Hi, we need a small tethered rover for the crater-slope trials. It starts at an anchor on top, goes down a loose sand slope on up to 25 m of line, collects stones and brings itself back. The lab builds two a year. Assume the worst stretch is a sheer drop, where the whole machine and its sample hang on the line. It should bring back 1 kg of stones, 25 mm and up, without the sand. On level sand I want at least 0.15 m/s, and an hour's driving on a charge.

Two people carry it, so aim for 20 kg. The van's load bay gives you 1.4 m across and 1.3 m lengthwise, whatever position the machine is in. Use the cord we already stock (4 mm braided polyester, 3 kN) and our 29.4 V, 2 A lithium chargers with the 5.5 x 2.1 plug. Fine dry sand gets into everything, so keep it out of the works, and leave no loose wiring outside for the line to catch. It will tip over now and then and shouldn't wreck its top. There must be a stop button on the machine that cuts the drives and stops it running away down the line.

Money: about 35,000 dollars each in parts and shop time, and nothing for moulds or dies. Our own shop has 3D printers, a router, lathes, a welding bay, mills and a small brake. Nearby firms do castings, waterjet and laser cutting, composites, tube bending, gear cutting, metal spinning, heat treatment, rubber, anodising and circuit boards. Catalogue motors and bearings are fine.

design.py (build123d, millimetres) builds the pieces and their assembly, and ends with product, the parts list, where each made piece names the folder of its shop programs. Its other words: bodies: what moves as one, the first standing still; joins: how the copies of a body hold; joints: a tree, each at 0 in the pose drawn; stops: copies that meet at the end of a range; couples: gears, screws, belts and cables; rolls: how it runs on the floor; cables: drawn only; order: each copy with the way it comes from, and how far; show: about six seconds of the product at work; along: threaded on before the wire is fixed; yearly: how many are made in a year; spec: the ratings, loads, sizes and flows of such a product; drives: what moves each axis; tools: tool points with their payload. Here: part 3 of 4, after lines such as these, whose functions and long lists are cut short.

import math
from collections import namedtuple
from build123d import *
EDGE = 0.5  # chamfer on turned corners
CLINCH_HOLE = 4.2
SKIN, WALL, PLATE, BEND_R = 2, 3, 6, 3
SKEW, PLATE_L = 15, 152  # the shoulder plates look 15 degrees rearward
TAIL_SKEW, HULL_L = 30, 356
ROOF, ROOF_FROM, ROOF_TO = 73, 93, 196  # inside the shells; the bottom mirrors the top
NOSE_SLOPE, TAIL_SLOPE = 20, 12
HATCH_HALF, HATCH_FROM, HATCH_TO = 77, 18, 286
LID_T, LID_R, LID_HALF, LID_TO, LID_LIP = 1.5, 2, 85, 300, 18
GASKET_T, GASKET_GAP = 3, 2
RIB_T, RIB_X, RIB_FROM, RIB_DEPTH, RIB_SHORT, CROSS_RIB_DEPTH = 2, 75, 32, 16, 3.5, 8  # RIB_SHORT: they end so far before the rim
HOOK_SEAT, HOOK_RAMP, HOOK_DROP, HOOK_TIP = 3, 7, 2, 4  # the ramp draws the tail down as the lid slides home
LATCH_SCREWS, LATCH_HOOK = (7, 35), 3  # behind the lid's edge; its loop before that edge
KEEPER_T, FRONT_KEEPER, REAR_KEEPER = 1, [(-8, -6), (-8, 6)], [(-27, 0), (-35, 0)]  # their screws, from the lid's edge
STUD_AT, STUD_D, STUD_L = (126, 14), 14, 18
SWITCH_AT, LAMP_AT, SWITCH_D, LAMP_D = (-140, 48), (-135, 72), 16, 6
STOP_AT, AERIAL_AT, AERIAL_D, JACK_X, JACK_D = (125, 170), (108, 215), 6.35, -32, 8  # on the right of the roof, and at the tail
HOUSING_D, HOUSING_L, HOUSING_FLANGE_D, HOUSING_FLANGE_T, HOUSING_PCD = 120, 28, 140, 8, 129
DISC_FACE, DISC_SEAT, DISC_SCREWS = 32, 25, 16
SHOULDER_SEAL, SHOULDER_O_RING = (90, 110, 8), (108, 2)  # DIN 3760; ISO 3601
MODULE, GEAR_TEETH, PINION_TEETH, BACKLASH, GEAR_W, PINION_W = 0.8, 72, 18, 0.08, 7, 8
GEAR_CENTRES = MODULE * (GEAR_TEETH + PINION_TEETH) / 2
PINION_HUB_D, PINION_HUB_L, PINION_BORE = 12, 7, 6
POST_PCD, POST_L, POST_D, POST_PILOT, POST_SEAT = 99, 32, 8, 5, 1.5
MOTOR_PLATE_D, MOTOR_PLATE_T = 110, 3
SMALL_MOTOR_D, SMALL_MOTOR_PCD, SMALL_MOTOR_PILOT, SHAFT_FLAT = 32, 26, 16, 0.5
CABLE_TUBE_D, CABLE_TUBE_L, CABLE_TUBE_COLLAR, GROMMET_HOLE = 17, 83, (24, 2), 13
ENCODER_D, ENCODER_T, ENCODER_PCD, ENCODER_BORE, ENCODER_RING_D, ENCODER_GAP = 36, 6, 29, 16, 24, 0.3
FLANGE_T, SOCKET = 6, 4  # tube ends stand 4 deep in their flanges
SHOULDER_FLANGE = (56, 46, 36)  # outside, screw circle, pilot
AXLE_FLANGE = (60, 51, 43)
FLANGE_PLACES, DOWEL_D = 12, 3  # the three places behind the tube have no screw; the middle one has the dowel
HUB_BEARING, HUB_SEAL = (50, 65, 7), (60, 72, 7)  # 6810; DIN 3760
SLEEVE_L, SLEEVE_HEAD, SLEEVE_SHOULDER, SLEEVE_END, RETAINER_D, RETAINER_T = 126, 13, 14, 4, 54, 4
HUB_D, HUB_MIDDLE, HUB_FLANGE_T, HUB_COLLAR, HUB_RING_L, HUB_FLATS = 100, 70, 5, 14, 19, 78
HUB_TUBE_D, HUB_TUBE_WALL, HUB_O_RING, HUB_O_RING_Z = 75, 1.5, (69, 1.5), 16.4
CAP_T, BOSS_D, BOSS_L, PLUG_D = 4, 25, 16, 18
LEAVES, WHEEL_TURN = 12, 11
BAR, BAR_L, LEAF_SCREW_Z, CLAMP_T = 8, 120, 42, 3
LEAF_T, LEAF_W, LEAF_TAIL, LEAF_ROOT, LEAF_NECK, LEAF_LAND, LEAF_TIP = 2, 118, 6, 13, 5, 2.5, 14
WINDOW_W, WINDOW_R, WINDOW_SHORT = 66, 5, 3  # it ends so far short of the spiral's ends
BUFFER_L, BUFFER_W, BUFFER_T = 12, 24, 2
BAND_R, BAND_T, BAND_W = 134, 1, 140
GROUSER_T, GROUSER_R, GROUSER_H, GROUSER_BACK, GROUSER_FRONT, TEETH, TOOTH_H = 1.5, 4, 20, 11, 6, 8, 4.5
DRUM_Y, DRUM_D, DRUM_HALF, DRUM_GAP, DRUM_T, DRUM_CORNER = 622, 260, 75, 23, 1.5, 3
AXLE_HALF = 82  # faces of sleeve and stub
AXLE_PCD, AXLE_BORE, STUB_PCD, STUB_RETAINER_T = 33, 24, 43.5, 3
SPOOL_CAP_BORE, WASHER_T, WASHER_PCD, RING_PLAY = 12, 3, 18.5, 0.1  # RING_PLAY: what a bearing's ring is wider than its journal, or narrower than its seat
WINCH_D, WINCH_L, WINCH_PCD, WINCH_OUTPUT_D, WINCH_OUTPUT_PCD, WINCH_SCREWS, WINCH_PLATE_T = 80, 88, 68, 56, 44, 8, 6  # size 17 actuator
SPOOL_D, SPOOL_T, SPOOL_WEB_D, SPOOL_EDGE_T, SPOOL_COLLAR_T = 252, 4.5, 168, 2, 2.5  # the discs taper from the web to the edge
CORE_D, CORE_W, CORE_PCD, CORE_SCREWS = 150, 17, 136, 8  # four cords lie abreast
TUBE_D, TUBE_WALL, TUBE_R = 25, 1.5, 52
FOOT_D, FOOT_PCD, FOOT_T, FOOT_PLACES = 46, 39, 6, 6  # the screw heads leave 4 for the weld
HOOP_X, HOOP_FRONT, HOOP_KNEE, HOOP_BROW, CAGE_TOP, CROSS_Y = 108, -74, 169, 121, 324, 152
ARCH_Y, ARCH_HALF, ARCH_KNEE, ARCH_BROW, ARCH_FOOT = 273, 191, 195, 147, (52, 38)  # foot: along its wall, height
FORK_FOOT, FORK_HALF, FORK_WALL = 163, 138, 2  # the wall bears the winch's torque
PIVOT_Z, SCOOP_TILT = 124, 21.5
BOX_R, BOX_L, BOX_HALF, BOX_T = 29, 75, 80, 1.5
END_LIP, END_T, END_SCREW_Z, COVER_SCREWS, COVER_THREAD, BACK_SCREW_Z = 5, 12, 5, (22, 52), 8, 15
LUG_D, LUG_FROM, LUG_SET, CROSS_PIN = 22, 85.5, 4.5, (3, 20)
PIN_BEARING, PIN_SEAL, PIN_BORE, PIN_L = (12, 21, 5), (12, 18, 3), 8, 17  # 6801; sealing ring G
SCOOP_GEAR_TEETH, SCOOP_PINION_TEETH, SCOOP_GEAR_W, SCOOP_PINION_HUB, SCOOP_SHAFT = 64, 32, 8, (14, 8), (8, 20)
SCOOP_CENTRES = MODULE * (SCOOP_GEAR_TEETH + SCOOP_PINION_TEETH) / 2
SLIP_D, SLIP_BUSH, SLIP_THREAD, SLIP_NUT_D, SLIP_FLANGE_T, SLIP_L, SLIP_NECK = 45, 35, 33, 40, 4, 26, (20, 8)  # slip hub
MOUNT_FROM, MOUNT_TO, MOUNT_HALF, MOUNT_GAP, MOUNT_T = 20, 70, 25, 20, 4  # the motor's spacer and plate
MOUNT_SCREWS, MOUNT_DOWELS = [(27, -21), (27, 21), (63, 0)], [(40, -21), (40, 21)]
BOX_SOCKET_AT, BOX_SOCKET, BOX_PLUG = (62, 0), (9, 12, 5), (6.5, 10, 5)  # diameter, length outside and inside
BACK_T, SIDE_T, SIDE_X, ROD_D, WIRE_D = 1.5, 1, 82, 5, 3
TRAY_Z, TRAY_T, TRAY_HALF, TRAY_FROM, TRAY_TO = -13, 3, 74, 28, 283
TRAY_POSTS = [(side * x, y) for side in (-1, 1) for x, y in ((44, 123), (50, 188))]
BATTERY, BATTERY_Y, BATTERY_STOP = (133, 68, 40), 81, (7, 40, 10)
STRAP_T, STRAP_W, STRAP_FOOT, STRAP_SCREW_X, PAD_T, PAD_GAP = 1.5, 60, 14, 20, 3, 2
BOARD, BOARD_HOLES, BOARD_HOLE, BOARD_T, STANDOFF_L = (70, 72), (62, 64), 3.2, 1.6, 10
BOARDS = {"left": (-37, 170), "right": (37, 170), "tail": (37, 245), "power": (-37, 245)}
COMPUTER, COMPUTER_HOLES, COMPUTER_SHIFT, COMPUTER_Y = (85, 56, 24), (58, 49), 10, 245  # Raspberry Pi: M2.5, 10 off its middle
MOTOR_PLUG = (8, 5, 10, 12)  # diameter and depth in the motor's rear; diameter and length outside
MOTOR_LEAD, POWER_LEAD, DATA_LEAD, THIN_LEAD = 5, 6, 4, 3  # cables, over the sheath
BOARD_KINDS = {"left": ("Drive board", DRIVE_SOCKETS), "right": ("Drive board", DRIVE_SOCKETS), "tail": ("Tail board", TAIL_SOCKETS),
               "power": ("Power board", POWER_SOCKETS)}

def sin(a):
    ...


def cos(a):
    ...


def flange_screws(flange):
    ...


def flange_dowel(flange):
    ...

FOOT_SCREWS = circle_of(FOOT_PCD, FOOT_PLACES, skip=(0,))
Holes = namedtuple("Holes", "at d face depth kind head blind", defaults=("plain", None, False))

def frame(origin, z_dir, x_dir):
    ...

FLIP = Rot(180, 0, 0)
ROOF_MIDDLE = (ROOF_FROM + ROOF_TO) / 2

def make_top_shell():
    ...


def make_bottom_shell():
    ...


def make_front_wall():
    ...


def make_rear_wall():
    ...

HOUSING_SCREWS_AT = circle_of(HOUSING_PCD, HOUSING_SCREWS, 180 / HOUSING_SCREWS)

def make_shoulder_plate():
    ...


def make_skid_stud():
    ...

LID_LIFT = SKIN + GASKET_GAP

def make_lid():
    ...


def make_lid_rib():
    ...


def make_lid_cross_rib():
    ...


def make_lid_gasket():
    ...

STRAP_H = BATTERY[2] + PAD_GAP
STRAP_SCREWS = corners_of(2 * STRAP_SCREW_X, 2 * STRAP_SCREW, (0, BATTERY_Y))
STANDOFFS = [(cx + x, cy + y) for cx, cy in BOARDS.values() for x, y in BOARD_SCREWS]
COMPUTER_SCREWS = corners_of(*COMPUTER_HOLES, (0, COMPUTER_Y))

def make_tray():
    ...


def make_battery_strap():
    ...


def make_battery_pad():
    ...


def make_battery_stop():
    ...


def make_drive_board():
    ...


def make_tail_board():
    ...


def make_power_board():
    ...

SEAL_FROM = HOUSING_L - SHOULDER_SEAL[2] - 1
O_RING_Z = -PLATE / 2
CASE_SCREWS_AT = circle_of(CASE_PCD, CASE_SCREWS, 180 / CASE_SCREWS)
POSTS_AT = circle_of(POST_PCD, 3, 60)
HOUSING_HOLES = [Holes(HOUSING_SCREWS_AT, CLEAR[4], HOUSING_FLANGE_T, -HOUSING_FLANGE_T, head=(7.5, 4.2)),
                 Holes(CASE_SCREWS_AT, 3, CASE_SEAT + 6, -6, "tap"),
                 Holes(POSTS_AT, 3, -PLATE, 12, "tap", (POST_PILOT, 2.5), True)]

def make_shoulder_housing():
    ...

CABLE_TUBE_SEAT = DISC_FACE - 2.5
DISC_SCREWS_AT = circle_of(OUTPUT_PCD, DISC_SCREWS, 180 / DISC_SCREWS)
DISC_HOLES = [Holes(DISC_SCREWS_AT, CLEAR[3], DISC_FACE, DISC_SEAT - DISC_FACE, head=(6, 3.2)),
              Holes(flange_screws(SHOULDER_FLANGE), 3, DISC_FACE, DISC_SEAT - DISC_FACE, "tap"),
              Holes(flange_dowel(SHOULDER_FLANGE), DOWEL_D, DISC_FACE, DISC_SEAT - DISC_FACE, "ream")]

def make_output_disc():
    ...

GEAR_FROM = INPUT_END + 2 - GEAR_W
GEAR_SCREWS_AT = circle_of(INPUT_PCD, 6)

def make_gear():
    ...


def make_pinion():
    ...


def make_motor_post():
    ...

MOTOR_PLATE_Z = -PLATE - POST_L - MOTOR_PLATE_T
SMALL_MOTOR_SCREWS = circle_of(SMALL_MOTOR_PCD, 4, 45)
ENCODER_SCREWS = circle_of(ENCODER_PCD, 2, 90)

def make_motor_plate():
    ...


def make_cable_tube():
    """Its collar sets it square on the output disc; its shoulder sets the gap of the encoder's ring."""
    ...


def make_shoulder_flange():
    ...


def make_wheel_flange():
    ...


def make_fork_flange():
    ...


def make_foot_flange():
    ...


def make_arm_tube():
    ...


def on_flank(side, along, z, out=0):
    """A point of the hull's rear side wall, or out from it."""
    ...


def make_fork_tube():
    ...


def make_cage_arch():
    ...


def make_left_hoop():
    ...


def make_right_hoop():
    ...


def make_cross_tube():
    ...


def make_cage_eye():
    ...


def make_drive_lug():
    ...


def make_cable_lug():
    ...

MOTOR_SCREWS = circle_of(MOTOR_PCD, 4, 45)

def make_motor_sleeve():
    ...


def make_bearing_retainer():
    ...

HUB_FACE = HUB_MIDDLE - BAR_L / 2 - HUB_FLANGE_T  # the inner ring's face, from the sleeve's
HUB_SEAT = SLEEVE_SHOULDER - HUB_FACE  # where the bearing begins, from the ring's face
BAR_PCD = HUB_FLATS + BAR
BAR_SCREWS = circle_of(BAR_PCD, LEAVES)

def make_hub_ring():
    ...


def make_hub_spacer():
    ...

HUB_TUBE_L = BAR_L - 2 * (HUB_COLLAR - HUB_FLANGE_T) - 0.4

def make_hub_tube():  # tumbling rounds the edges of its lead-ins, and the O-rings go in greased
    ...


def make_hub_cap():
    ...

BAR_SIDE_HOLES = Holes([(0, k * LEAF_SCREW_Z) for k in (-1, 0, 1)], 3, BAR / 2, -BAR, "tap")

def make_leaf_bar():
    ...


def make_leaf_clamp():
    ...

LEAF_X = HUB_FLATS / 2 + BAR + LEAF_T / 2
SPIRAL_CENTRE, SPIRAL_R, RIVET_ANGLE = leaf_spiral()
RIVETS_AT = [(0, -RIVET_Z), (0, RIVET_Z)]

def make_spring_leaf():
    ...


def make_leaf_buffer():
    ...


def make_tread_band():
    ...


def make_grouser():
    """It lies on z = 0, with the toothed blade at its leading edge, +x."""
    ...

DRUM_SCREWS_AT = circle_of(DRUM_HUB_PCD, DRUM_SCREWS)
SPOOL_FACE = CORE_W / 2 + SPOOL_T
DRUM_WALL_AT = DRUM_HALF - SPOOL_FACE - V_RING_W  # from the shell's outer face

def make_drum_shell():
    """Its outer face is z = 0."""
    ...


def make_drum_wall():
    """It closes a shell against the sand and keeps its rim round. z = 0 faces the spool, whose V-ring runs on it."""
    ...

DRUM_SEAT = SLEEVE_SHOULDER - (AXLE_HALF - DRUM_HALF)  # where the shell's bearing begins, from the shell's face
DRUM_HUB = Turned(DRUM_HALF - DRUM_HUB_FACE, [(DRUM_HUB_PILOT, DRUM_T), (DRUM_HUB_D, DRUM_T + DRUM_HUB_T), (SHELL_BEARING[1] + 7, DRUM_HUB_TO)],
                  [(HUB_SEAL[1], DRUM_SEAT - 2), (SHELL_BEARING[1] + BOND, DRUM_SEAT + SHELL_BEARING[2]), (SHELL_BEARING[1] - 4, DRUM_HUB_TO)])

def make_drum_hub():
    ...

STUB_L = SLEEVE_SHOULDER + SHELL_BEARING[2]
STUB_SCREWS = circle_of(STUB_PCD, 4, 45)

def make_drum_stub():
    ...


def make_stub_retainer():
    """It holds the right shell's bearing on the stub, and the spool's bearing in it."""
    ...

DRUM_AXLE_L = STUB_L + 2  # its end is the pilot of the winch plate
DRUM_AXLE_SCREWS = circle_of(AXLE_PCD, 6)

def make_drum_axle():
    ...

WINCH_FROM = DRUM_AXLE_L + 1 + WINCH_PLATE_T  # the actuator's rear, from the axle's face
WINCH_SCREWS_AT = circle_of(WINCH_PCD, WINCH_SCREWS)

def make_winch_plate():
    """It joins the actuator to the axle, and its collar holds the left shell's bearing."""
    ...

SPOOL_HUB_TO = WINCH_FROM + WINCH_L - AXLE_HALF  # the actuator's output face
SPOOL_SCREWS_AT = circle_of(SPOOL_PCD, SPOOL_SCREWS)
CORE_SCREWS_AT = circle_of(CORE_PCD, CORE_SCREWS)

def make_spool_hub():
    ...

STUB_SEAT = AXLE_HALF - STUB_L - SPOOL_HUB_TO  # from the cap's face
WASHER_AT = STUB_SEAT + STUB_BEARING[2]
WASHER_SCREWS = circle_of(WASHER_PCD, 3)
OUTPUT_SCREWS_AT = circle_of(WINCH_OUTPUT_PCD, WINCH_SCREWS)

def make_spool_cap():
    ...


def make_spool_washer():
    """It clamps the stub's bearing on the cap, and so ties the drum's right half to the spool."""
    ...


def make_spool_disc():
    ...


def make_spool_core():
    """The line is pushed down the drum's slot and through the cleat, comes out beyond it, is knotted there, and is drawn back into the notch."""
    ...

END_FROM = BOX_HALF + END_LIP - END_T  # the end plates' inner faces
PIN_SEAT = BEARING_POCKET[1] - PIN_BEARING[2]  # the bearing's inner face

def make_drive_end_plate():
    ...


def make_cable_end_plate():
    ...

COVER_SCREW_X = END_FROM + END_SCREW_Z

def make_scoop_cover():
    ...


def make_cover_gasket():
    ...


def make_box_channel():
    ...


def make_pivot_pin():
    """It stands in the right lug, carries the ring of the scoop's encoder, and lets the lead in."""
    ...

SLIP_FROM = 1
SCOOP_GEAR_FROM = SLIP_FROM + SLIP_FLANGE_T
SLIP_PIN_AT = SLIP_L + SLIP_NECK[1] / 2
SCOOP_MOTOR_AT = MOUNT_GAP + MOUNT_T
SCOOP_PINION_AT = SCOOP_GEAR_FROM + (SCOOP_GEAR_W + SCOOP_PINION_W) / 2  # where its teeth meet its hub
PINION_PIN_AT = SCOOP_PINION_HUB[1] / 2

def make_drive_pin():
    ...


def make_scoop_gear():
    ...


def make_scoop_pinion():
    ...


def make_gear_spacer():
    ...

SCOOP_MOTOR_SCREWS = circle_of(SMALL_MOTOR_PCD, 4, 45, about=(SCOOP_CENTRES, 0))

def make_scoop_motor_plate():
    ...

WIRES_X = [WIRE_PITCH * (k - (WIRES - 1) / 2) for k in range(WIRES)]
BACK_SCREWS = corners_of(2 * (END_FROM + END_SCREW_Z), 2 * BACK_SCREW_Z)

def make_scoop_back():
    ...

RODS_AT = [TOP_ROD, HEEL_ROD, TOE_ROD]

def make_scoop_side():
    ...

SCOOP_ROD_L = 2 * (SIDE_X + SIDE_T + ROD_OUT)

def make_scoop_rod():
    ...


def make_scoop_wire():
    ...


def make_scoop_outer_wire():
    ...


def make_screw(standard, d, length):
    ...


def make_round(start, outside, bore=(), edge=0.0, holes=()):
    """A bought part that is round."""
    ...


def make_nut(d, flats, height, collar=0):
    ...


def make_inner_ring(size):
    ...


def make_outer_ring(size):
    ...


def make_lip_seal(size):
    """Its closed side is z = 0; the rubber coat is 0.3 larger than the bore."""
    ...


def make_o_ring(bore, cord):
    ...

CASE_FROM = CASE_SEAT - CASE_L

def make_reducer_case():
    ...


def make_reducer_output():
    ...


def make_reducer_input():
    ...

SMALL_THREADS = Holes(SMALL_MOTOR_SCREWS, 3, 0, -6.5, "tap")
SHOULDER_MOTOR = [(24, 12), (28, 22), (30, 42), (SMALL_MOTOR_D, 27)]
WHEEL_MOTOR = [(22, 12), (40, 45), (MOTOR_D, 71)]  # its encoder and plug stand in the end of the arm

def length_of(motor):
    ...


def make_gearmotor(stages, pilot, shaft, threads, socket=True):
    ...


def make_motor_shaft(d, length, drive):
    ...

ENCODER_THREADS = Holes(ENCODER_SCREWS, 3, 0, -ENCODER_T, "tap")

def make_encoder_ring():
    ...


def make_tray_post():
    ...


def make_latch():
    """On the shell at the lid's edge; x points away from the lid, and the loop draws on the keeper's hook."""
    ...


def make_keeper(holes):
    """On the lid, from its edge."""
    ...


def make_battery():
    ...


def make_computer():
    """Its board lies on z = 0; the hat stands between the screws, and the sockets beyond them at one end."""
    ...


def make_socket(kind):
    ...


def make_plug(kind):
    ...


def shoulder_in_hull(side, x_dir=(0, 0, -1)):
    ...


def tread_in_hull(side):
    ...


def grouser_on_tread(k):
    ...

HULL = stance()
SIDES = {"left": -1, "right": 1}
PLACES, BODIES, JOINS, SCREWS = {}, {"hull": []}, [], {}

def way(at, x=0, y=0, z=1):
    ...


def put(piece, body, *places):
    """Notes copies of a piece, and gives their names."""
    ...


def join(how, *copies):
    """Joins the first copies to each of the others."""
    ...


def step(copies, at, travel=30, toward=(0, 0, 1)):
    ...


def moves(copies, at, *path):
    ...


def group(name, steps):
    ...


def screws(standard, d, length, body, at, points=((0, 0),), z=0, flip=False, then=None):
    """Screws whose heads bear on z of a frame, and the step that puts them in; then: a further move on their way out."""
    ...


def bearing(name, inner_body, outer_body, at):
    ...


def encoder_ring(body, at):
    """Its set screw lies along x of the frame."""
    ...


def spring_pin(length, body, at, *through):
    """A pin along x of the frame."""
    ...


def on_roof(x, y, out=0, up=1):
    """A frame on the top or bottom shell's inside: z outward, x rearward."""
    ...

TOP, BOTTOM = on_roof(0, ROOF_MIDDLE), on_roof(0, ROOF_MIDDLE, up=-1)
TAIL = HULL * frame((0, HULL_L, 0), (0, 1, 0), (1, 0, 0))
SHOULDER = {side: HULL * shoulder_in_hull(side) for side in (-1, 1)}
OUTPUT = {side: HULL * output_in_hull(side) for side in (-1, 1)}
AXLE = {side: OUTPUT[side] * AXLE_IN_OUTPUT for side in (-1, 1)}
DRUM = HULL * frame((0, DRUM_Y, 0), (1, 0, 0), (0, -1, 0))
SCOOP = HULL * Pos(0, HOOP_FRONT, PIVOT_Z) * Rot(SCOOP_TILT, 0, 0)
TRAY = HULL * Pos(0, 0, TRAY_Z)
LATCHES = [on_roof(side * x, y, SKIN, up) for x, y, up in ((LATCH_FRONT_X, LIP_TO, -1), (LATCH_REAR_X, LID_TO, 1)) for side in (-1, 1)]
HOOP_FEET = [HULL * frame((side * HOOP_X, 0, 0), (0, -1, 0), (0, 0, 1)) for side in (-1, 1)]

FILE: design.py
ARCH_FEET = [HULL * frame(on_flank(side, *ARCH_FOOT), (side * cos(TAIL_SKEW), sin(TAIL_SKEW), 0), (0, 0, 1)) for side in (-1, 1)]
FORK_FEET = [HULL * frame(on_flank(side, FORK_FOOT, 0), (side * cos(TAIL_SKEW), sin(TAIL_SKEW), 0), (-side * sin(TAIL_SKEW), cos(TAIL_SKEW), 0))
             for side in (-1, 1)]
SWITCH, LAMP, STOP, AERIAL = (on_roof(*at, SKIN) for at in (SWITCH_AT, LAMP_AT, STOP_AT, AERIAL_AT))


def build_hull():
    steps, shells = [], {}
    for name, at, latches in (("Bottom shell", BOTTOM, LATCHES[:2]), ("Top shell", TOP, LATCHES[2:])):
        shells[name] = put(name, "hull", at)
        nuts = put("Clinch nut", "hull", *[latch * Pos(x, 0, -SKIN) * FLIP for latch in latches for x in LATCH_SCREWS])
        join("press", shells[name], nuts)
        steps.append(group(name.lower(), [{"put": shells[name]}, step(nuts, latches[0], 20, (0, 0, -1))]))
    plates = put("Shoulder plate", "hull", *[HULL * shoulder_in_hull(side, (-side * sin(SKEW), cos(SKEW), 0)) * Pos(0, 0, -PLATE) for side in (-1, 1)])
    front = put("Front wall", "hull", HULL * frame((0, 0, 0), (0, 1, 0), (1, 0, 0)))
    rear = put("Rear wall", "hull", HULL * frame((0, HULL_L, 0), (0, -1, 0), (1, 0, 0)))
    for name, wall, feet in (("front wall", front, HOOP_FEET), ("rear wall", rear, ARCH_FEET + FORK_FEET)):
        nuts = [put("Clinch nut", "hull", *[foot * Pos(x, y, -WALL) * FLIP for x, y in FOOT_SCREWS]) for foot in feet]
        join("press", wall, *nuts)
        steps.append(group(name, [{"put": wall}, *[step(five, foot, 10, (0, 0, -1)) for five, foot in zip(nuts, feet)]]))
    studs = put("Skid stud", "hull", *[on_roof(side * STUD_AT[0], STUD_AT[1], SKIN, -1) for side in (-1, 1)])
    join("weld", plates, front, rear)  # TIG, outside corners
    join("weld", shells["Bottom shell"] + shells["Top shell"], plates, front, rear)
    join("weld", shells["Bottom shell"], studs)
    steps += [{"put": ["@bottom shell"]}, step(plates, HULL, 200), step(["@front wall"], HULL, 200), step(["@rear wall"], HULL, 200),
              step(["@top shell"], HULL, 200), step(studs, LATCHES[0])]
    for name, nut, at, sheet in (("Main switch", "Panel nut M16", SWITCH, SKIN), ("Pilot lamp", "Panel nut M6", LAMP, SKIN),
                                 ("Stop button", "Panel nut M16", STOP, SKIN), ("Aerial", "Aerial nut", AERIAL, SKIN),
                                 ("Charging socket", "Panel nut M8", TAIL * Pos(JACK_X, 0), WALL)):
        x, y, z = (HULL.inverse() * at * Pos(0, 0, -sheet - 30)).position
        steps += [step(put(name, "hull", at), at, 40),
                  {"put": put(nut, "hull", at * Pos(0, 0, -sheet) * FLIP), "path": [way(at, 0, 0, -30), way(HULL, -x, ROOF_MIDDLE - y, -z), way(HULL, 0, 0, 150)]}]
    return steps


def build_shoulder(name, side):
    at, out, arm = SHOULDER[side], OUTPUT[side], f"{name} arm"
    down = (0, 0, -1)
    wave = at * Rot(0, 0, 180 / GEAR_TEETH)
    motor = at * Pos(GEAR_CENTRES, 0, MOTOR_PLATE_Z)
    pinion_at = at * Pos(GEAR_CENTRES, 0, GEAR_FROM + (GEAR_W - PINION_W) / 2)
    housing, disc = put("Shoulder housing", "hull", at), put("Output disc", arm, out)
    unit = put("Reducer case", "hull", at) + put("Reducer output", arm, out) + put("Reducer input", f"{name} wave", wave)
    seal = put("Shoulder seal", "hull", at * Pos(0, 0, SEAL_FROM + SHOULDER_SEAL[2]) * FLIP)
    tube = put("Cable tube", arm, out * Pos(0, 0, CABLE_TUBE_SEAT))
    dowel = put("Dowel", arm, out * Pos(*flange_dowel(SHOULDER_FLANGE)[0], DISC_FACE - 5))
    join("press", housing, seal)
    join("press", disc, dowel)
    join("glue", disc, tube)  # retaining compound
    drive = [{"put": put("Motor plate", "hull", at * Pos(0, 0, MOTOR_PLATE_Z))},
             step(put("Shoulder motor", "hull", motor) + put("Shoulder motor shaft", f"{name} pinion", motor), at, 40, down),
             screws("ISO4762", 3, 8, "hull", motor, SMALL_MOTOR_SCREWS, MOTOR_PLATE_T),
             step(put("Pinion", f"{name} pinion", pinion_at), at),
             screws("ISO4026", 3, 3, f"{name} pinion", pinion_at * frame((PINION_BORE / 2 - SHAFT_FLAT + 3, 0, -PINION_HUB_L / 2), (1, 0, 0), (0, 1, 0))),
             step(put("Encoder head", "hull", at * Pos(0, 0, MOTOR_PLATE_Z)), at, 30, down),
             screws("ISO4762", 3, 8, "hull", at, ENCODER_SCREWS, MOTOR_PLATE_Z + MOTOR_PLATE_T)]
    steps = [{"put": housing}, step(seal, at), step(unit, at, 60, down),
             screws("ISO4762", 3, 25, "hull", at, CASE_SCREWS_AT, CASE_FROM, True),
             step(put("Gear", f"{name} wave", wave * Pos(0, 0, GEAR_FROM)), at, 30, down),
             screws("ISO4762", 3, 10, f"{name} wave", wave, GEAR_SCREWS_AT, GEAR_FROM, True),
             step(put("Motor post", "hull", *[at * Pos(x, y, -PLATE - POST_L) for x, y in POSTS_AT]), at, 50, down),
             group(f"{name} motor", drive), step([f"@{name} motor"], at, 40, down),
             screws("ISO4762", 3, 45, "hull", at, POSTS_AT, MOTOR_PLATE_Z, True),
             group(f"{name} disc", [{"put": disc}, step(tube, at, 100), step(dowel, at)]), step([f"@{name} disc"], at, 100),
             screws("ISO4762", 3, 10, arm, out, DISC_SCREWS_AT, DISC_FACE - DISC_HOLES[0].head[1]),
             *encoder_ring(arm, at * Pos(0, 0, MOTOR_PLATE_Z) * Rot(0, 0, 180)),
             {"put": put("Shoulder O-ring", "hull", at * Pos(0, 0, O_RING_Z)), "in_place": "opened"}]
    return [group(f"{name} shoulder", steps), step([f"@{name} shoulder"], at, 200),
            screws("ISO4762", 4, 10, "hull", at, HOUSING_SCREWS_AT, HOUSING_FLANGE_T - HOUSING_HOLES[0].head[1])]


def socket_at(board, name):
    kind, x, y, turn = BOARD_KINDS[board][1][name]
    return kind, TRAY * Pos(*BOARDS[board], STANDOFF_L + BOARD_T) * Pos(x, y) * Rot(0, 0, turn)


SOCKETS = {}


def build_tray():
    down = (0, 0, -1)
    tray = put("Tray", "hull", TRAY)
    tall = put("Board standoff", "hull", *[TRAY * Pos(x, y) for x, y in STANDOFFS])
    short = put("Computer standoff", "hull", *[TRAY * Pos(x, y, TRAY_T) * FLIP for x, y in COMPUTER_SCREWS])
    nuts = put("Clinch nut", "hull", *[TRAY * Pos(x, y) * FLIP for x, y in STRAP_SCREWS])
    join("press", tray, tall, short, nuts)
    computer_z = TRAY_T - 8
    strap = put("Battery strap", "hull", TRAY * Pos(0, BATTERY_Y, TRAY_T + STRAP_H) * Rot(0, 0, 90))
    pad = put("Battery pad", "hull", TRAY * Pos(0, BATTERY_Y, TRAY_T + STRAP_H - PAD_T))
    battery = put("Battery", "hull", TRAY * Pos(0, BATTERY_Y, TRAY_T))
    stops = put("Battery stop", "hull", *[TRAY * Pos(side * (BATTERY[0] + BATTERY_STOP[0]) / 2, BATTERY_Y, TRAY_T) for side in (-1, 1)])
    join("glue", strap, pad)
    join("glue", tray, stops)
    boards = []
    for name, (piece, uses) in BOARD_KINDS.items():
        board, sockets = put(piece, "hull", TRAY * Pos(*BOARDS[name], STANDOFF_L)), []
        for use in uses:
            kind, place = socket_at(name, use)
            SOCKETS[name, use] = put(f"Socket {kind}", "hull", place)
            sockets += SOCKETS[name, use]
        join("solder", board, sockets)
        boards += [group(f"{name} board", [{"put": board}, step(sockets, HULL)]), step([f"@{name} board"], HULL, 150)]
    return [step(put("Tray post", "hull", *[HULL * Pos(x, y, -ROOF) for x, y in TRAY_POSTS]), HULL, 200),
            screws("ISO7380", 4, 8, "hull", HULL, TRAY_POSTS, -ROOF - SKIN, True),
            group("tray", [{"put": tray}, step(tall + nuts, HULL, 20, down), step(short + stops, HULL, 20),
                           step(put("Computer", "hull", TRAY * Pos(0, COMPUTER_Y, computer_z) * FLIP), HULL, 30, down),
                           screws("ISO7380", 2.5, 6, "hull", TRAY, COMPUTER_SCREWS, computer_z - BOARD_T, True)]),
            step(["@tray"], HULL, 200), screws("ISO7380", 4, 8, "hull", TRAY, TRAY_POSTS, TRAY_T),
            *boards, screws("ISO7380", 3, 6, "hull", TRAY, STANDOFFS, STANDOFF_L + BOARD_T),
            step(battery, HULL, 150), group("strap", [{"put": strap}, step(pad, HULL, 60, down)]), step(["@strap"], HULL, 150),
            screws("ISO7380", 3, 8, "hull", TRAY, STRAP_SCREWS, TRAY_T + STRAP_T)]


def build_wiring():
    """Each outboard lead is finished on the bench, and threaded from the hatch, round plug first: 10 through the 13 holes to wheels and spool,
    6.5 through the hoop's 9 and the pivot's 8. A draw cord takes it through the tube as that is offered up; the grommets are slit, and go on after."""
    steps, plugs = [], []
    for foot, wall, onward in ((HOOP_FEET[1], "Front wall-1", (0, 33, 25)), (FORK_FEET[0], "Rear wall-1", (0, 240, 45))):
        join("press", [wall], grommet := put("Grommet", "hull", foot * Pos(0, 0, -WALL) * FLIP))
        inside = (HULL.inverse() * foot * Pos(0, 0, -WALL - 20)).position
        steps.append({"put": grommet, "path": [way(foot, 0, 0, -20), way(HULL, *(Vector(onward) - inside)), way(HULL, 0, 0, 150)]})
    for (board, use), socket in SOCKETS.items():
        kind, place = socket_at(board, use)
        join("press", socket, plug := put(f"Plug {kind}", "hull", place))  # JST and Molex plugs also latch
        plugs += plug
    return [*steps, step(plugs, HULL, 150)]


def build_lid():
    """It slides on from the front. To open it with the power off, swing the scoop up by hand: its slip hub gives at 37 N on the heel rod."""
    gasket, lid = put("Lid gasket", "hull", TOP * Pos(0, 0, SKIN)), put("Lid", "hull", TOP * Pos(0, 0, LID_LIFT))
    rim = on_roof(0, HATCH_TO)
    ribs = put("Lid rib", "hull", *[HULL * frame((side * RIB_X - RIB_T / 2, 0, 0), (1, 0, 0), (0, 1, 0)) for side in (-1, 1)])
    cross = put("Lid cross rib", "hull", rim * frame((-RIB_SHORT - RIB_T, 0, LID_LIFT - CROSS_RIB_DEPTH / 2), (1, 0, 0), (0, 0, 1)))
    join("glue", gasket, ["Top shell-1"])
    join("weld", ribs, lid, cross)  # TIG, in stitches on the side away from the gasket
    join("weld", cross, lid)
    slant, unhook = (NOSE_SLOPE + TAIL_SLOPE) / 2, HOOK_SEAT + HOOK_RAMP + RIB_SHORT
    way_off = [(0, -far * cos(slope), far * sin(slope)) for far, slope in ((unhook, TAIL_SLOPE), (LID_LIP, slant))]
    fitted, latches = [{"put": lid}, step(ribs, HULL, 30, (0, 0, -1)), step(cross, rim, 30, (0, 0, -1))], []
    for at, name, holes in zip(LATCHES, 2 * ["Front keeper"] + 2 * ["Rear keeper"], 2 * [FRONT_KEEPER] + 2 * [REAR_KEEPER]):
        face = at * Pos(0, 0, GASKET_GAP + LID_T)
        nuts = put("Clinch nut", "hull", *[face * Pos(x, y, -LID_T) * FLIP for x, y in holes])
        latch, keeper = put("Toggle latch", "hull", at), put(name, "hull", face)
        join("press", lid, nuts)
        join("clamp", latch, keeper)
        fitted += [step(nuts, at, 10, (0, 0, -1)), step(keeper, at, 10), screws("ISO7380", 3, 4, "hull", face, holes, KEEPER_T)]
        latches += [step(latch, at, 40), screws("ISO7380", 3, 6, "hull", at, [(x, 0) for x in LATCH_SCREWS], 1)]
    return [step(gasket, HULL, 60), group("lid", fitted), moves(["@lid"], HULL, *way_off, (0, 0, 200), (0, -450, 0)), *latches]


LUGS = {side: HULL * frame((side * LUG_FROM, HOOP_FRONT, PIVOT_Z), (side, 0, 0), (0, 0, -1)) for side in (-1, 1)}


def build_cage():
    arch = put("Cage arch", "hull", HULL)
    hoops = put("Left hoop", "hull", HULL * Pos(-HOOP_X, 0)) + put("Right hoop", "hull", HULL * Pos(HOOP_X, 0))
    cross = put("Cross tube", "hull", HULL * Pos(0, CROSS_Y, CAGE_TOP) * Rot(90, 0, 0))
    lugs = put("Drive lug", "hull", LUGS[-1]) + put("Cable lug", "hull", LUGS[1])
    eye_at = HULL * Pos(0, ARCH_Y, CAGE_TOP) * Rot(200, 0, 0) * Pos(0, TUBE_D / 2)
    eye = put("Cage eye", "hull", eye_at)
    feet = put("Foot flange", "hull", *HOOP_FEET, *ARCH_FEET)
    join("weld", hoops, arch, cross)  # TIG; the feet are tacked on the hull itself, the lugs on a mandrel
    join("weld", arch, feet[2:], eye)
    steps = [{"put": arch}, step(eye, eye_at, 30, (0, 1, 0)), step(hoops[:1], HULL, 60, (0, -1, 0)), step(cross, HULL, 60, (1, 0, 0)),
             {"put": hoops[1:], "path": [way(HULL, 0, -10, 0), way(HULL, 150, 0, 0)]}]
    for k, side in enumerate((-1, 1)):
        join("weld", [hoops[k]], [lugs[k], feet[k]])
        steps.append(step([lugs[k]], LUGS[side], 40, (0, 0, -1)))
    steps += [step([foot], at, 20, (0, 0, -1)) for foot, at in zip(feet, HOOP_FEET + ARCH_FEET)]
    return [group("cage", steps), step(["@cage"], HULL, 450),
            *[screws("ISO4762", 3, 12, "hull", at, FOOT_SCREWS, FOOT_T) for at in HOOP_FEET + ARCH_FEET]]


def across_scoop(x, side=1):
    return SCOOP * frame((x, 0, 0), (side, 0, 0), (0, 1, 0))


def scoop_drive(left):
    """The left end of the box, from the bearing inward."""
    down, pin_at = (0, 0, -1), LUGS[-1] * Pos(0, 0, END_FROM - LUG_FROM)
    slip_at, mount_at = pin_at * Pos(0, 0, -SLIP_FROM) * FLIP, left * Pos(0, 0, -SCOOP_MOTOR_AT)
    motor_at = mount_at * Pos(SCOOP_CENTRES, 0)
    turning = motor_at * Rot(0, 0, 180 / SCOOP_PINION_TEETH)
    pinion_at = turning * Pos(0, 0, SCOOP_MOTOR_AT - SCOOP_PINION_AT)
    plate, pin, hub = put("Drive end plate", "scoop", left), put("Drive pin", "hull", pin_at), put("Slip hub", "hull", slip_at)
    inner, outer = bearing("Pivot bearing", "hull", "scoop", left * Pos(0, 0, PIN_SEAT))
    mount, dowels = put("Scoop motor plate", "scoop", mount_at), put("Long dowel", "scoop", *[mount_at * Pos(x, y) for x, y in MOUNT_DOWELS])
    shaft, pinion = put("Scoop motor shaft", "scoop pinion", turning), put("Scoop pinion", "scoop pinion", pinion_at)
    tip_inner, tip_outer = bearing("Pivot bearing", "scoop pinion", "scoop", left * Pos(SCOOP_CENTRES, 0))
    seal = put("Pivot seal", "scoop", left * Pos(0, 0, END_T - PIN_SEAL[2]))
    join("press", plate, outer, tip_outer, seal)  # each bearing is shut in between the plate's shoulder and a collar
    join("glue", pin, inner)  # retaining compound
    join("glue", pinion, tip_inner)
    join("press", mount, dowels)
    slip = [{"put": hub}, step(put("Scoop gear", "hull", left * Pos(0, 0, -SCOOP_GEAR_FROM) * FLIP), slip_at, 40), step(put("Slip nut", "hull", slip_at), slip_at, 40)]
    motor = [{"put": mount}, step(put("Scoop motor", "scoop", motor_at) + shaft, left, 40, down),
             screws("ISO10642", 3, 10, "scoop", mount_at, SCOOP_MOTOR_SCREWS, MOUNT_T), step(pinion, left),
             spring_pin(SCOOP_PINION_HUB[0], "scoop pinion", pinion_at * Pos(0, 0, -PINION_PIN_AT), shaft, pinion),
             step(dowels, left, 40), step(put("Gear spacer", "scoop", left * Pos(0, 0, -MOUNT_GAP)), left, 40)]
    return [group("scoop drive", [{"put": plate}, step(inner + outer, left, 30, down), step(tip_inner + tip_outer, left, 30, down), step(seal, left), step(pin, left, 40, down),
                                  group("slip hub", slip), step(["@slip hub"], left, 50, down), spring_pin(SLIP_NECK[0], "hull", slip_at * Pos(0, 0, SLIP_PIN_AT), pin, hub),
                                  group("scoop motor", motor), step(["@scoop motor"], left, 60, down), screws("ISO10642", 3, 40, "scoop", left, MOUNT_SCREWS, END_T)]),
            moves(["@scoop drive"], SCOOP, (10, 0, 0), (0, -200, 0)), spring_pin(CROSS_PIN[1], "hull", LUGS[-1] * Pos(0, 0, LUG_SET), pin, ["Drive lug-1"])]


def scoop_pivot(right):
    """The right end of the box, with the encoder and the socket that the motor's and the encoder's flying leads run to."""
    down, socket_place = (0, 0, -1), right * Pos(*BOX_SOCKET_AT)
    inner, outer = bearing("Pivot bearing", "hull", "scoop", right * Pos(0, 0, PIN_SEAT))
    plate, pin = put("Cable end plate", "scoop", right), put("Pivot pin", "hull", right * Pos(0, 0, PIN_SEAT))
    grommet = put("Pivot grommet", "hull", right * Pos(0, 0, PIN_SEAT + PIN_L))
    socket, plug = put("Box socket", "scoop", socket_place), put("Box plug", "scoop", socket_place * Pos(0, 0, -BOX_SOCKET[1]))
    seal = put("Pivot seal", "scoop", right * Pos(0, 0, END_T - PIN_SEAL[2]))
    join("press", plate, outer, seal, socket)
    join("glue", pin, inner)
    join("press", pin, grommet)
    join("press", socket, plug)  # keyed, and it latches
    return [group("scoop pivot", [{"put": plate}, step(inner + outer, right, 30, down), step(seal, right), step(pin, right, 40, down), step(grommet, right),
                                  step(put("Encoder head", "scoop", right), right, 30, down), screws("ISO10642", 3, 16, "scoop", right, ENCODER_SCREWS, END_T),
                                  *encoder_ring("hull", right * Rot(0, 0, 180))]),
            moves(["@scoop pivot"], SCOOP, (-10, 0, 0), (0, -200, 0)),
            screws("ISO4026", 4, 6, "hull", LUGS[1] * frame((PIN_BEARING[0] / 2 + 6, 0, LUG_SET), (1, 0, 0), (0, 1, 0))),
            moves(socket, SCOOP, (-10, 0, 0), (0, 0, 80)), moves(plug, SCOOP, (-10, 0, 0), (0, 0, 80))]


def build_scoop():
    left, right = across_scoop(-END_FROM, -1), across_scoop(END_FROM)
    back_at = SCOOP * frame((0, BOX_L, 0), (0, 1, 0), (1, 0, 0))
    back = put("Scoop back", "scoop", back_at)
    sides = put("Scoop side", "scoop", across_scoop(-SIDE_X - SIDE_T), across_scoop(SIDE_X))
    rods = put("Scoop rod", "scoop", *[across_scoop(-SCOOP_ROD_L / 2) * Pos(at) for at in RODS_AT])
    wires = put("Scoop wire", "scoop", *map(across_scoop, WIRES_X[1:-1])) + put("Scoop outer wire", "scoop", *map(across_scoop, (WIRES_X[0], WIRES_X[-1])))
    channel = put("Box channel", "scoop", SCOOP * frame((0, BOX_L, 0), (0, -1, 0), (0, 0, 1)))
    cover_at = SCOOP * frame((0, BOX_L - 1, -BOX_R), (0, 0, 1), (0, -1, 0))
    cover, gasket = put("Scoop cover", "scoop", cover_at), put("Cover gasket", "scoop", cover_at * Pos(0, 0, BOX_T))
    join("weld", sides, back, rods)  # TIG
    join("weld", wires, back, rods)
    join("glue", back, channel)  # polyurethane sealant, which also fills the joints at its ends
    join("glue", cover, gasket)
    basket = [{"put": back}, step(wires, back_at, 40), step(sides[:1], left, 40), step(sides[1:], right, 40), step(rods, right, 200), step(channel, back_at, 20, (0, 0, -1))]
    return [*scoop_drive(left), *scoop_pivot(right), group("basket", basket), moves(["@basket"], HULL, (0, 10, 5), (0, 320, 0), (0, 0, 300)),
            screws("ISO7380", 4, 10, "scoop", back_at, BACK_SCREWS, BACK_T),
            group("cover", [{"put": cover}, step(gasket, SCOOP, 120, (0, 1, 0))]), step(["@cover"], SCOOP, 150, (0, -1, 0)),
            screws("ISO7380", 3, 8, "scoop", SCOOP, [(side * COVER_SCREW_X, y) for side in (-1, 1) for y in COVER_SCREWS], -BOX_R, True)]


def drum_half(name, side):
    at, body, down = DRUM * Pos(0, 0, side * DRUM_HALF) * (FLIP if side > 0 else Location()), f"{name} shell", (0, 0, -1)
    wall_at = at * Pos(0, 0, DRUM_WALL_AT) * FLIP
    hub, seal, shell = put("Drum hub", body, at), put("Hub seal", body, at * Pos(0, 0, DRUM_HUB.start)), put("Drum shell", body, at)
    inner, outer = bearing("Shell bearing", "hull", body, at * Pos(0, 0, DRUM_SEAT))
    wall = put("Drum wall", body, wall_at)
    join("press", hub, seal)
    join("glue", hub, outer)  # retaining compound
    join("glue", wall, shell)  # epoxy, all round
    return group(body, [{"put": hub}, step(inner + outer, at, 30, down), step(seal, at, 20, down), step(shell, at, 80, down),
                        screws("ISO4762", 3, 8, body, at, DRUM_SCREWS_AT, 0, True), step(wall, at, 40)])


def build_drum():
    down, left = (0, 0, -1), DRUM * Pos(0, 0, -AXLE_HALF)
    cap_at, stub_at = DRUM * Pos(0, 0, SPOOL_HUB_TO), DRUM * Pos(0, 0, AXLE_HALF) * FLIP
    axle, stub = put("Drum axle", "hull", left), put("Drum stub", "hull", stub_at)
    dowels = put("Dowel", "hull", *[at * Pos(*flange_dowel(AXLE_FLANGE)[0], -5) for at in (left, stub_at)])
    case, plug = put("Winch case", "hull", cap_at), put("Motor plug", "hull", cap_at * Pos(0, 0, -WINCH_L - 2))
    faces = [DRUM * turn * Pos(0, 0, CORE_W / 2) for turn in (Location(), FLIP)]
    discs, rings = put("Spool disc", "spool", *faces), put("V-ring", "spool", *[face * Pos(0, 0, SPOOL_T) for face in faces])
    core, cap, coil = put("Spool core", "spool", DRUM * Pos(0, 0, -CORE_W / 2)), put("Spool cap", "spool", cap_at), put("Tether coil", "spool", DRUM)
    inner, outer = bearing("Stub bearing", "spool", "hull", cap_at * Pos(0, 0, STUB_SEAT))
    join("press", axle, dowels[:1])
    join("press", stub, dowels[1:])
    join("press", case, plug)  # a keyed push-pull plug, which latches
    join("press", discs[:1], rings[:1])  # stretched onto the collars
    join("press", discs[1:], rings[1:])
    join("linked", core, coil)
    winch = [{"put": put("Winch plate", "hull", left)}, step(case + put("Winch output", "spool", cap_at), DRUM),
             screws("ISO10642", 4, 14, "hull", left, WINCH_SCREWS_AT, WINCH_FROM - WINCH_PLATE_T, True)]
    spool = [{"put": put("Spool hub", "spool", DRUM)}, step(discs[:1], DRUM, 40, down), step(core, DRUM, 40, down), step(discs[1:], DRUM, 40, down),
             screws("ISO7380", 3, 35, "spool", DRUM, SPOOL_SCREWS_AT, -SPOOL_FACE, True), screws("ISO7380", 5, 35, "spool", DRUM, CORE_SCREWS_AT, -SPOOL_FACE, True),
             step(put("Lock nut", "spool", *[DRUM * Pos(x, y, SPOOL_FACE) for x, y in CORE_SCREWS_AT]), DRUM, 50),
             step(cap, DRUM), screws("ISO7380", 3, 10, "spool", cap_at, SPOOL_SCREWS_AT, CAP_T), step(rings[:1], DRUM, 60), step(rings[1:], DRUM, 30, down)]
    right = [{"put": stub}, step(dowels[1:], DRUM, 20), step(inner + outer, DRUM, 30, down), step(["@right shell"], DRUM, 40, down),
             step(put("Stub retainer", "hull", stub_at * Pos(0, 0, STUB_L)), DRUM, 70, down), screws("ISO7380", 3, 8, "hull", stub_at, STUB_SCREWS, STUB_L + STUB_RETAINER_T)]
    steps = [{"put": axle}, step(dowels[:1], DRUM, 20, down), drum_half("left", -1), step(["@left shell"], DRUM, 60),
             group("winch", winch), step(["@winch"], DRUM, 70), screws("ISO4762", 4, 10, "hull", left, DRUM_AXLE_SCREWS, DRUM_AXLE_L - SLEEVE_END, True),
             step(plug, DRUM, 50, down), group("spool", spool), step(["@spool"], DRUM, 100), screws("ISO4762", 4, 10, "spool", cap_at, OUTPUT_SCREWS_AT, CAP_T),
             drum_half("right", 1), group("stub", right), step(["@stub"], DRUM, 90),
             step(put("Spool washer", "spool", cap_at * Pos(0, 0, WASHER_AT)), DRUM, 40), screws("ISO7380", 3, 10, "spool", cap_at, WASHER_SCREWS, WASHER_AT + WASHER_T)]
    for k, (name, side) in enumerate(SIDES.items()):
        at = DRUM * Pos(0, 0, side * AXLE_HALF) * (FLIP if side < 0 else Location())
        tube = put("Fork tube", "hull", HULL * Rot(0, 90 - side * 90, 0))
        flange, foot = put("Fork flange", "hull", at), put("Foot flange", "hull", FORK_FEET[k])
        join("weld", tube, flange, foot)  # TIG; tacked on the hull itself, with a bar of the drum's length screwed between the flanges
        steps += [group(f"{name} fork", [{"put": tube}, step(flange, at, 20, down), step(foot, FORK_FEET[k], 20, down)]), step([f"@{name} fork"], at, 60),
                  screws("ISO4762", 3, 12, "hull", at, flange_screws(AXLE_FLANGE), FLANGE_T)]
    return [group("drum", steps), step(["@drum"], HULL, 200, (0, 1, 0)), {"put": coil, "in_place": "wound"},
            *[screws("ISO4762", 3, 12, "hull", at, FOOT_SCREWS, FOOT_T) for at in FORK_FEET]]


def hub_drive(at, turning, arm, wheel):
    """The sleeve with its gearmotor; and the steps that close its end, once the bearings are on."""
    face = Pos(0, 0, SLEEVE_L - SLEEVE_END)
    sleeve = put("Motor sleeve", arm, at)
    dowel = put("Dowel", arm, at * Pos(*flange_dowel(AXLE_FLANGE)[0], -5))
    shaft, key = put("Wheel motor shaft", wheel, turning * face), put("Key", wheel, turning * face)
    join("press", sleeve, dowel)
    case, plug = put("Wheel motor", arm, at * face), put("Motor plug", arm, at * face * Pos(0, 0, -length_of(WHEEL_MOTOR)))
    join("press", shaft, key)
    join("press", case, plug)
    first = [{"put": sleeve}, step(dowel, at, 20, (0, 0, -1)), step(case + shaft, at, 160, (0, 0, -1)), step(plug, at, 40, (0, 0, -1))]
    last = [step(put("Bearing retainer", arm, at * Pos(0, 0, SLEEVE_L)), at, 40),
            screws("ISO10642", 4, 16, arm, at, MOTOR_SCREWS, SLEEVE_L + RETAINER_T), step(key, at, 30)]
    return first, last


GROUSERS = {}

def build_arm_and_wheel(name, side):
    arm, wheel, down = f"{name} arm", f"{name} wheel", (0, 0, -1)
    root, at, tread = OUTPUT[side] * Pos(0, 0, DISC_FACE), AXLE[side], HULL * tread_in_hull(side)
    turning = at * Rot(0, 0, side * WHEEL_TURN)
    tube = put("Arm tube", arm, root)
    near, far = put("Shoulder flange", arm, root), put("Wheel flange", arm, at * FLIP)
    join("weld", tube, near, far)  # TIG
    first, last = hub_drive(at, turning, arm, wheel)
    cap_at = turning * Pos(0, 0, 2 * HUB_MIDDLE - HUB_FACE)
    faces = [turning * Pos(0, 0, HUB_FACE), cap_at * FLIP]
    rings, seal = put("Hub ring", wheel, *faces), put("Hub seal", wheel, faces[0])
    bearings = [bearing("Hub bearing", arm, wheel, face * Pos(0, 0, HUB_SEAT)) for face in faces]
    cords = [{"put": put("Hub O-ring", wheel, face * Pos(0, 0, HUB_O_RING_Z)), "in_place": "opened"} for face in faces]
    grommet = put("Grommet", arm, OUTPUT[side] * Pos(0, 0, CABLE_TUBE_SEAT + CABLE_TUBE_COLLAR[1]))
    join("press", grommet, [f"Cable tube-{1 + (side > 0)}"])
    join("press", rings[:1], seal)
    join("glue", rings[:1], bearings[0][1])  # retaining compound: a press fit would work loose in warm aluminium
    join("glue", rings[1:], bearings[1][1])
    steps = [*first, group(f"{name} hub ring", [{"put": rings[:1]}, step(sum(bearings[0], []), at, 30, down), step(seal, at, 30, down), cords[0]]),
             step([f"@{name} hub ring"], at, 160), step(put("Hub spacer", arm, at * Pos(0, 0, SLEEVE_SHOULDER + HUB_BEARING[2])), at, 150),
             step(put("Hub tube", wheel, turning * Pos(0, 0, HUB_MIDDLE - HUB_TUBE_L / 2)), at, 150)]
    for k in range(LEAVES):
        spoke = tread * Rot(0, 0, 360 * k / LEAVES)
        seat = spoke * frame((LEAF_X + LEAF_T / 2, 0, 0), (1, 0, 0), (0, 1, 0))
        tip = spoke * Rot(0, 0, RIVET_ANGLE) * frame((BAND_R - LEAF_T, (LEAF_TIP - BUFFER_L) / 2, 0), (-1, 0, 0), (0, 1, 0))
        leaf, buffers = put("Spring leaf", wheel, spoke), put("Leaf buffer", wheel, *[tip * Pos(0, edge * (LEAF_W + WINDOW_W) / 4) for edge in (-1, 1)])
        join("glue", leaf, buffers)  # contact adhesive
        steps += [group(f"{name} spoke {k + 1}", [{"put": put("Leaf bar", wheel, spoke * Pos(BAR_PCD / 2, 0))}, step(leaf, seat, 10), step(buffers, tip, 10),
                                                  step(put("Leaf clamp", wheel, seat), seat, 10), screws("ISO7380", 3, 12, wheel, seat, BAR_SIDE_HOLES.at, CLAMP_T)]),
                  step([f"@{name} spoke {k + 1}"], at, 150)]
    cap, plug = put("Hub cap", wheel, cap_at), put("Hub plug", wheel, cap_at * Pos(0, 0, BOSS_L))
    join("press", cap, plug)
    steps += [screws("ISO4762", 3, 12, wheel, faces[0], BAR_SCREWS, 0, True), group(f"{name} outer ring", [{"put": rings[1:]}, cords[1]]),
              step([f"@{name} outer ring"], at, 50), step(sum(bearings[1], []), at, 40), *last,
              step(cap, at, 40), screws("ISO10642", 3, 16, wheel, cap_at, BAR_SCREWS, CAP_T), step(plug, at, 20),
              step(put("Tread band", wheel, tread * Rot(0, 0, RIVET_ANGLE)), at, 160)]
    for k in range(LEAVES):
        seat = tread * grouser_on_tread(k)
        GROUSERS.setdefault(name, []).extend(grouser := put("Grouser", wheel, seat))
        steps += [step(grouser, seat), step(put("Rivet", wheel, *[seat * Pos(x, y, GROUSER_T) for x, y in RIVETS_AT]), seat, 20)]
    return [step(grommet, root), group(arm, [{"put": tube}, step(near, root, 20, down), step(far, at, 20)]), step([f"@{arm}"], root, 60),
            screws("ISO4762", 3, 12, arm, root, flange_screws(SHOULDER_FLANGE), FLANGE_T),
            group(wheel, steps), step([f"@{wheel}"], at, 60),
            screws("ISO4762", 3, 12, arm, at * FLIP, flange_screws(AXLE_FLANGE), FLANGE_T, then=way(at, 0, 0, -150))]


ORDER = [*build_hull(), *build_shoulder("left", -1), *build_shoulder("right", 1), *build_tray(), *build_cage(), *build_drum(),
         *build_arm_and_wheel("left", -1), *build_arm_and_wheel("right", 1), *build_wiring(), *build_lid(), *build_scoop()]


def copies(name, piece):
    return [place * piece for place in PLACES[name]]


if __name__ == "__main__":
    assembly = Compound(children=[
        *copies("Bottom shell", make_bottom_shell()),  # Bottom shell
        *copies("Top shell", make_top_shell()),  # Top shell
        *copies("Shoulder plate", make_shoulder_plate()),  # Shoulder plate
        *copies("Front wall", make_front_wall()),  # Front wall
        *copies("Rear wall", make_rear_wall()),  # Rear wall
        *copies("Skid stud", make_skid_stud()),  # Skid stud
        *copies("Shoulder housing", make_shoulder_housing()),  # Shoulder housing
        *copies("Output disc", make_output_disc()),  # Output disc
        *copies("Cable tube", make_cable_tube()),  # Cable tube
        *copies("Motor plate", make_motor_plate()),  # Motor plate
        *copies("Pinion", make_pinion()),  # Pinion
        *copies("Gear", make_gear()),  # Gear
        *copies("Motor post", make_motor_post()),  # Motor post
        *copies("Tray", make_tray()),  # Tray
        *copies("Battery strap", make_battery_strap()),  # Battery strap
        *copies("Battery pad", make_battery_pad()),  # Battery pad
        *copies("Battery stop", make_battery_stop()),  # Battery stop
        *copies("Drive board", make_drive_board()),  # Drive board
        *copies("Tail board", make_tail_board()),  # Tail board
        *copies("Power board", make_power_board()),  # Power board
        *copies("Lid gasket", make_lid_gasket()),  # Lid gasket
        *copies("Lid", make_lid()),  # Lid
        *copies("Lid rib", make_lid_rib()),  # Lid rib
        *copies("Lid cross rib", make_lid_cross_rib()),  # Lid cross rib
        *copies("Cage arch", make_cage_arch()),  # Cage arch
        *copies("Left hoop", make_left_hoop()),  # Left hoop
        *copies("Right hoop", make_right_hoop()),  # Right hoop
        *copies("Cross tube", make_cross_tube()),  # Cross tube
        *copies("Drive lug", make_drive_lug()),  # Drive lug
        *copies("Cable lug", make_cable_lug()),  # Cable lug
        *copies("Cage eye", make_cage_eye()),  # Cage eye
        *copies("Foot flange", make_foot_flange()),  # Foot flange
        *copies("Cable end plate", make_cable_end_plate()),  # Cable end plate
        *copies("Pivot pin", make_pivot_pin()),  # Pivot pin
        *copies("Scoop back", make_scoop_back()),  # Scoop back
        *copies("Scoop side", make_scoop_side()),  # Scoop side
        *copies("Scoop rod", make_scoop_rod()),  # Scoop rod
        *copies("Scoop wire", make_scoop_wire()),  # Scoop wire
        *copies("Scoop outer wire", make_scoop_outer_wire()),  # Scoop outer wire
        *copies("Drive end plate", make_drive_end_plate()),  # Drive end plate
        *copies("Drive pin", make_drive_pin()),  # Drive pin
        *copies("Scoop gear", make_scoop_gear()),  # Scoop gear
        *copies("Scoop pinion", make_scoop_pinion()),  # Scoop pinion
        *copies("Gear spacer", make_gear_spacer()),  # Gear spacer
        *copies("Scoop motor plate", make_scoop_motor_plate()),  # Scoop motor plate
        *copies("Scoop cover", make_scoop_cover()),  # Scoop cover
        *copies("Cover gasket", make_cover_gasket()),  # Cover gasket
        *copies("Box channel", make_box_channel()),  # Box channel
        *copies("Motor sleeve", make_motor_sleeve()),  # Motor sleeve
        *copies("Bearing retainer", make_bearing_retainer()),  # Bearing retainer
        *copies("Drum hub", make_drum_hub()),  # Drum hub
        *copies("Drum shell", make_drum_shell()),  # Drum shell
        *copies("Drum wall", make_drum_wall()),  # Drum wall
        *copies("Spool hub", make_spool_hub()),  # Spool hub
        *copies("Spool disc", make_spool_disc()),  # Spool disc
        *copies("Spool core", make_spool_core()),  # Spool core
        *copies("Drum axle", make_drum_axle()),  # Drum axle
        *copies("Winch plate", make_winch_plate()),  # Winch plate
        *copies("Spool cap", make_spool_cap()),  # Spool cap
        *copies("Spool washer", make_spool_washer()),  # Spool washer
        *copies("Drum stub", make_drum_stub()),  # Drum stub
        *copies("Stub retainer", make_stub_retainer()),  # Stub retainer
        *copies("Fork tube", make_fork_tube()),  # Fork tube
        *copies("Fork flange", make_fork_flange()),  # Fork flange
        *copies("Arm tube", make_arm_tube()),  # Arm tube
        *copies("Shoulder flange", make_shoulder_flange()),  # Shoulder flange
        *copies("Wheel flange", make_wheel_flange()),  # Wheel flange
        *copies("Hub ring", make_hub_ring()),  # Hub ring
        *copies("Hub spacer", make_hub_spacer()),  # Hub spacer
        *copies("Hub tube", make_hub_tube()),  # Hub tube
        *copies("Leaf bar", make_leaf_bar()),  # Leaf bar
        *copies("Spring leaf", make_spring_leaf()),  # Spring leaf
        *copies("Leaf buffer", make_leaf_buffer()),  # Leaf buffer
        *copies("Leaf clamp", make_leaf_clamp()),  # Leaf clamp
        *copies("Hub cap", make_hub_cap()),  # Hub cap
        *copies("Tread band", make_tread_band()),  # Tread band
        *copies("Grouser", make_grouser()),  # Grouser
        *copies("Clinch nut", make_round(-0.9, [(CLINCH_HOLE, 0), (6.3, 1.5)], [(3, 1.5)])),  # Clinch nut
        *copies("Grommet", make_round(-WALL, [(GROMMET_HOLE + 1.4, 0), (18, 2)], [(MOTOR_LEAD, 2)], EDGE)),  # Grommet
        *copies("Main switch", make_round(-22, [(12, -12), (SWITCH_D, 0), (19, 2), (15, 5)], edge=0.8)),  # Main switch
        *copies("Panel nut M16", make_nut(SWITCH_D, 19, 3)),  # Panel nut M16
        *copies("Pilot lamp", make_round(-10, [(LAMP_D, 0), (7.5, 1.5), (4, 3)], edge=0.3)),  # Pilot lamp
        *copies("Panel nut M6", make_nut(LAMP_D, 8, 2)),  # Panel nut M6
        *copies("Stop button", make_round(-24, [(13, -12), (SWITCH_D, 0), (20, 5), (12, 9), (25, 18)], edge=1)),  # Stop button
        *copies("Aerial", make_round(-9, [(AERIAL_D, 0), (9, 12), (7.5, 22)], edge=0.8)),  # Aerial
        *copies("Aerial nut", make_nut(AERIAL_D, 8, 2)),  # Aerial nut
        *copies("Charging socket", make_round(-13, [(6.5, -8), (JACK_D, 0), (10, 2)], holes=[Holes([(0, 0)], 5.6, 2, -9)])),  # Charging socket
        *copies("Panel nut M8", make_nut(JACK_D, 11, 2.5)),  # Panel nut M8
        *copies("Reducer case", make_reducer_case()),  # Reducer case
        *copies("Reducer output", make_reducer_output()),  # Reducer output
        *copies("Reducer input", make_reducer_input()),  # Reducer input
        *copies("Shoulder seal", make_lip_seal(SHOULDER_SEAL)),  # Shoulder seal
        *copies("Dowel", make_round(0, [(DOWEL_D, 10)], edge=0.3)),  # Dowel
        *copies("Long dowel", make_round(0, [(DOWEL_D, 30)], edge=0.3)),  # Long dowel
        *copies("Encoder ring", make_encoder_ring()),  # Encoder ring
        *copies("Set screw M3x4", make_screw("ISO4026", 3, 4)),  # Set screw M3x4
        *copies("Shoulder motor", make_gearmotor(SHOULDER_MOTOR, SMALL_MOTOR_PILOT, PINION_BORE, SMALL_THREADS, socket=False)),  # Shoulder motor
        *copies("Shoulder motor shaft", make_motor_shaft(PINION_BORE, 19, "flat")),  # Shoulder motor shaft
        *copies("Cap screw M3x8", make_screw("ISO4762", 3, 8)),  # Cap screw M3x8
        *copies("Set screw M3x3", make_screw("ISO4026", 3, 3)),  # Set screw M3x3
        *copies("Encoder head", make_round(-ENCODER_T, [(ENCODER_D, 0)], [(CABLE_TUBE_D + 2, 0)], EDGE, [ENCODER_THREADS])),  # Encoder head
        *copies("Cap screw M3x25", make_screw("ISO4762", 3, 25)),  # Cap screw M3x25
        *copies("Cap screw M3x10", make_screw("ISO4762", 3, 10)),  # Cap screw M3x10
        *copies("Cap screw M3x45", make_screw("ISO4762", 3, 45)),  # Cap screw M3x45
        *copies("Shoulder O-ring", make_o_ring(*SHOULDER_O_RING)),  # Shoulder O-ring
        *copies("Hub O-ring", make_o_ring(*HUB_O_RING)),  # Hub O-ring
        *copies("Cap screw M4x10", make_screw("ISO4762", 4, 10)),  # Cap screw M4x10
        *copies("Board standoff", make_round(0, [(CLINCH_HOLE, STANDOFF_L)], [(3, STANDOFF_L)])),  # Board standoff
        *copies("Computer standoff", make_round(0, [(CLINCH_HOLE, 8)], [(2.5, 8)])),  # Computer standoff
        *copies("Battery", make_battery()),  # Battery
        *copies("Socket MF6", make_socket("MF6")),  # Socket MF6
        *copies("Socket XH9", make_socket("XH9")),  # Socket XH9
        *copies("Socket MJ6", make_socket("MJ6")),  # Socket MJ6
        *copies("Plug MF6", make_plug("MF6")),  # Plug MF6
        *copies("Plug XH9", make_plug("XH9")),  # Plug XH9
        *copies("Plug MJ6", make_plug("MJ6")),  # Plug MJ6
        *copies("Socket XH8", make_socket("XH8")),  # Socket XH8
        *copies("Plug XH8", make_plug("XH8")),  # Plug XH8
        *copies("Socket XH3", make_socket("XH3")),  # Socket XH3
        *copies("Plug XH3", make_plug("XH3")),  # Plug XH3
        *copies("Socket XT30", make_socket("XT30")),  # Socket XT30
        *copies("Plug XT30", make_plug("XT30")),  # Plug XT30
        *copies("Socket XH2", make_socket("XH2")),  # Socket XH2
        *copies("Plug XH2", make_plug("XH2")),  # Plug XH2
        *copies("Socket PH2", make_socket("PH2")),  # Socket PH2
        *copies("Plug PH2", make_plug("PH2")),  # Plug PH2
        *copies("Socket VH2", make_socket("VH2")),  # Socket VH2
        *copies("Plug VH2", make_plug("VH2")),  # Plug VH2
        *copies("Tray post", make_tray_post()),  # Tray post
        *copies("Button screw M4x8", make_screw("ISO7380", 4, 8)),  # Button screw M4x8
        *copies("Computer", make_computer()),  # Computer
        *copies("Button screw M2.5x6", make_screw("ISO7380", 2.5, 6)),  # Button screw M2.5x6
        *copies("Button screw M3x6", make_screw("ISO7380", 3, 6)),  # Button screw M3x6
        *copies("Button screw M3x8", make_screw("ISO7380", 3, 8)),  # Button screw M3x8
        *copies("Toggle latch", make_latch()),  # Toggle latch
        *copies("Front keeper", make_keeper(FRONT_KEEPER)),  # Front keeper
        *copies("Rear keeper", make_keeper(REAR_KEEPER)),  # Rear keeper
        *copies("Button screw M3x4", make_screw("ISO7380", 3, 4)),  # Button screw M3x4
        *copies("Cap screw M3x12", make_screw("ISO4762", 3, 12)),  # Cap screw M3x12
        *copies("Scoop motor shaft", make_motor_shaft(*SCOOP_SHAFT, "pin")),  # Scoop motor shaft
        *copies("Pivot bearing inner ring", make_inner_ring(PIN_BEARING)),  # Pivot bearing inner ring
        *copies("Pivot bearing outer ring", make_outer_ring(PIN_BEARING)),  # Pivot bearing outer ring
        *copies("Pivot seal", make_lip_seal(PIN_SEAL)),  # Pivot seal
        *copies("Motor plug", make_round(-MOTOR_PLUG[3], [(MOTOR_PLUG[2], 0), MOTOR_PLUG[:2]], edge=EDGE)),  # Motor plug
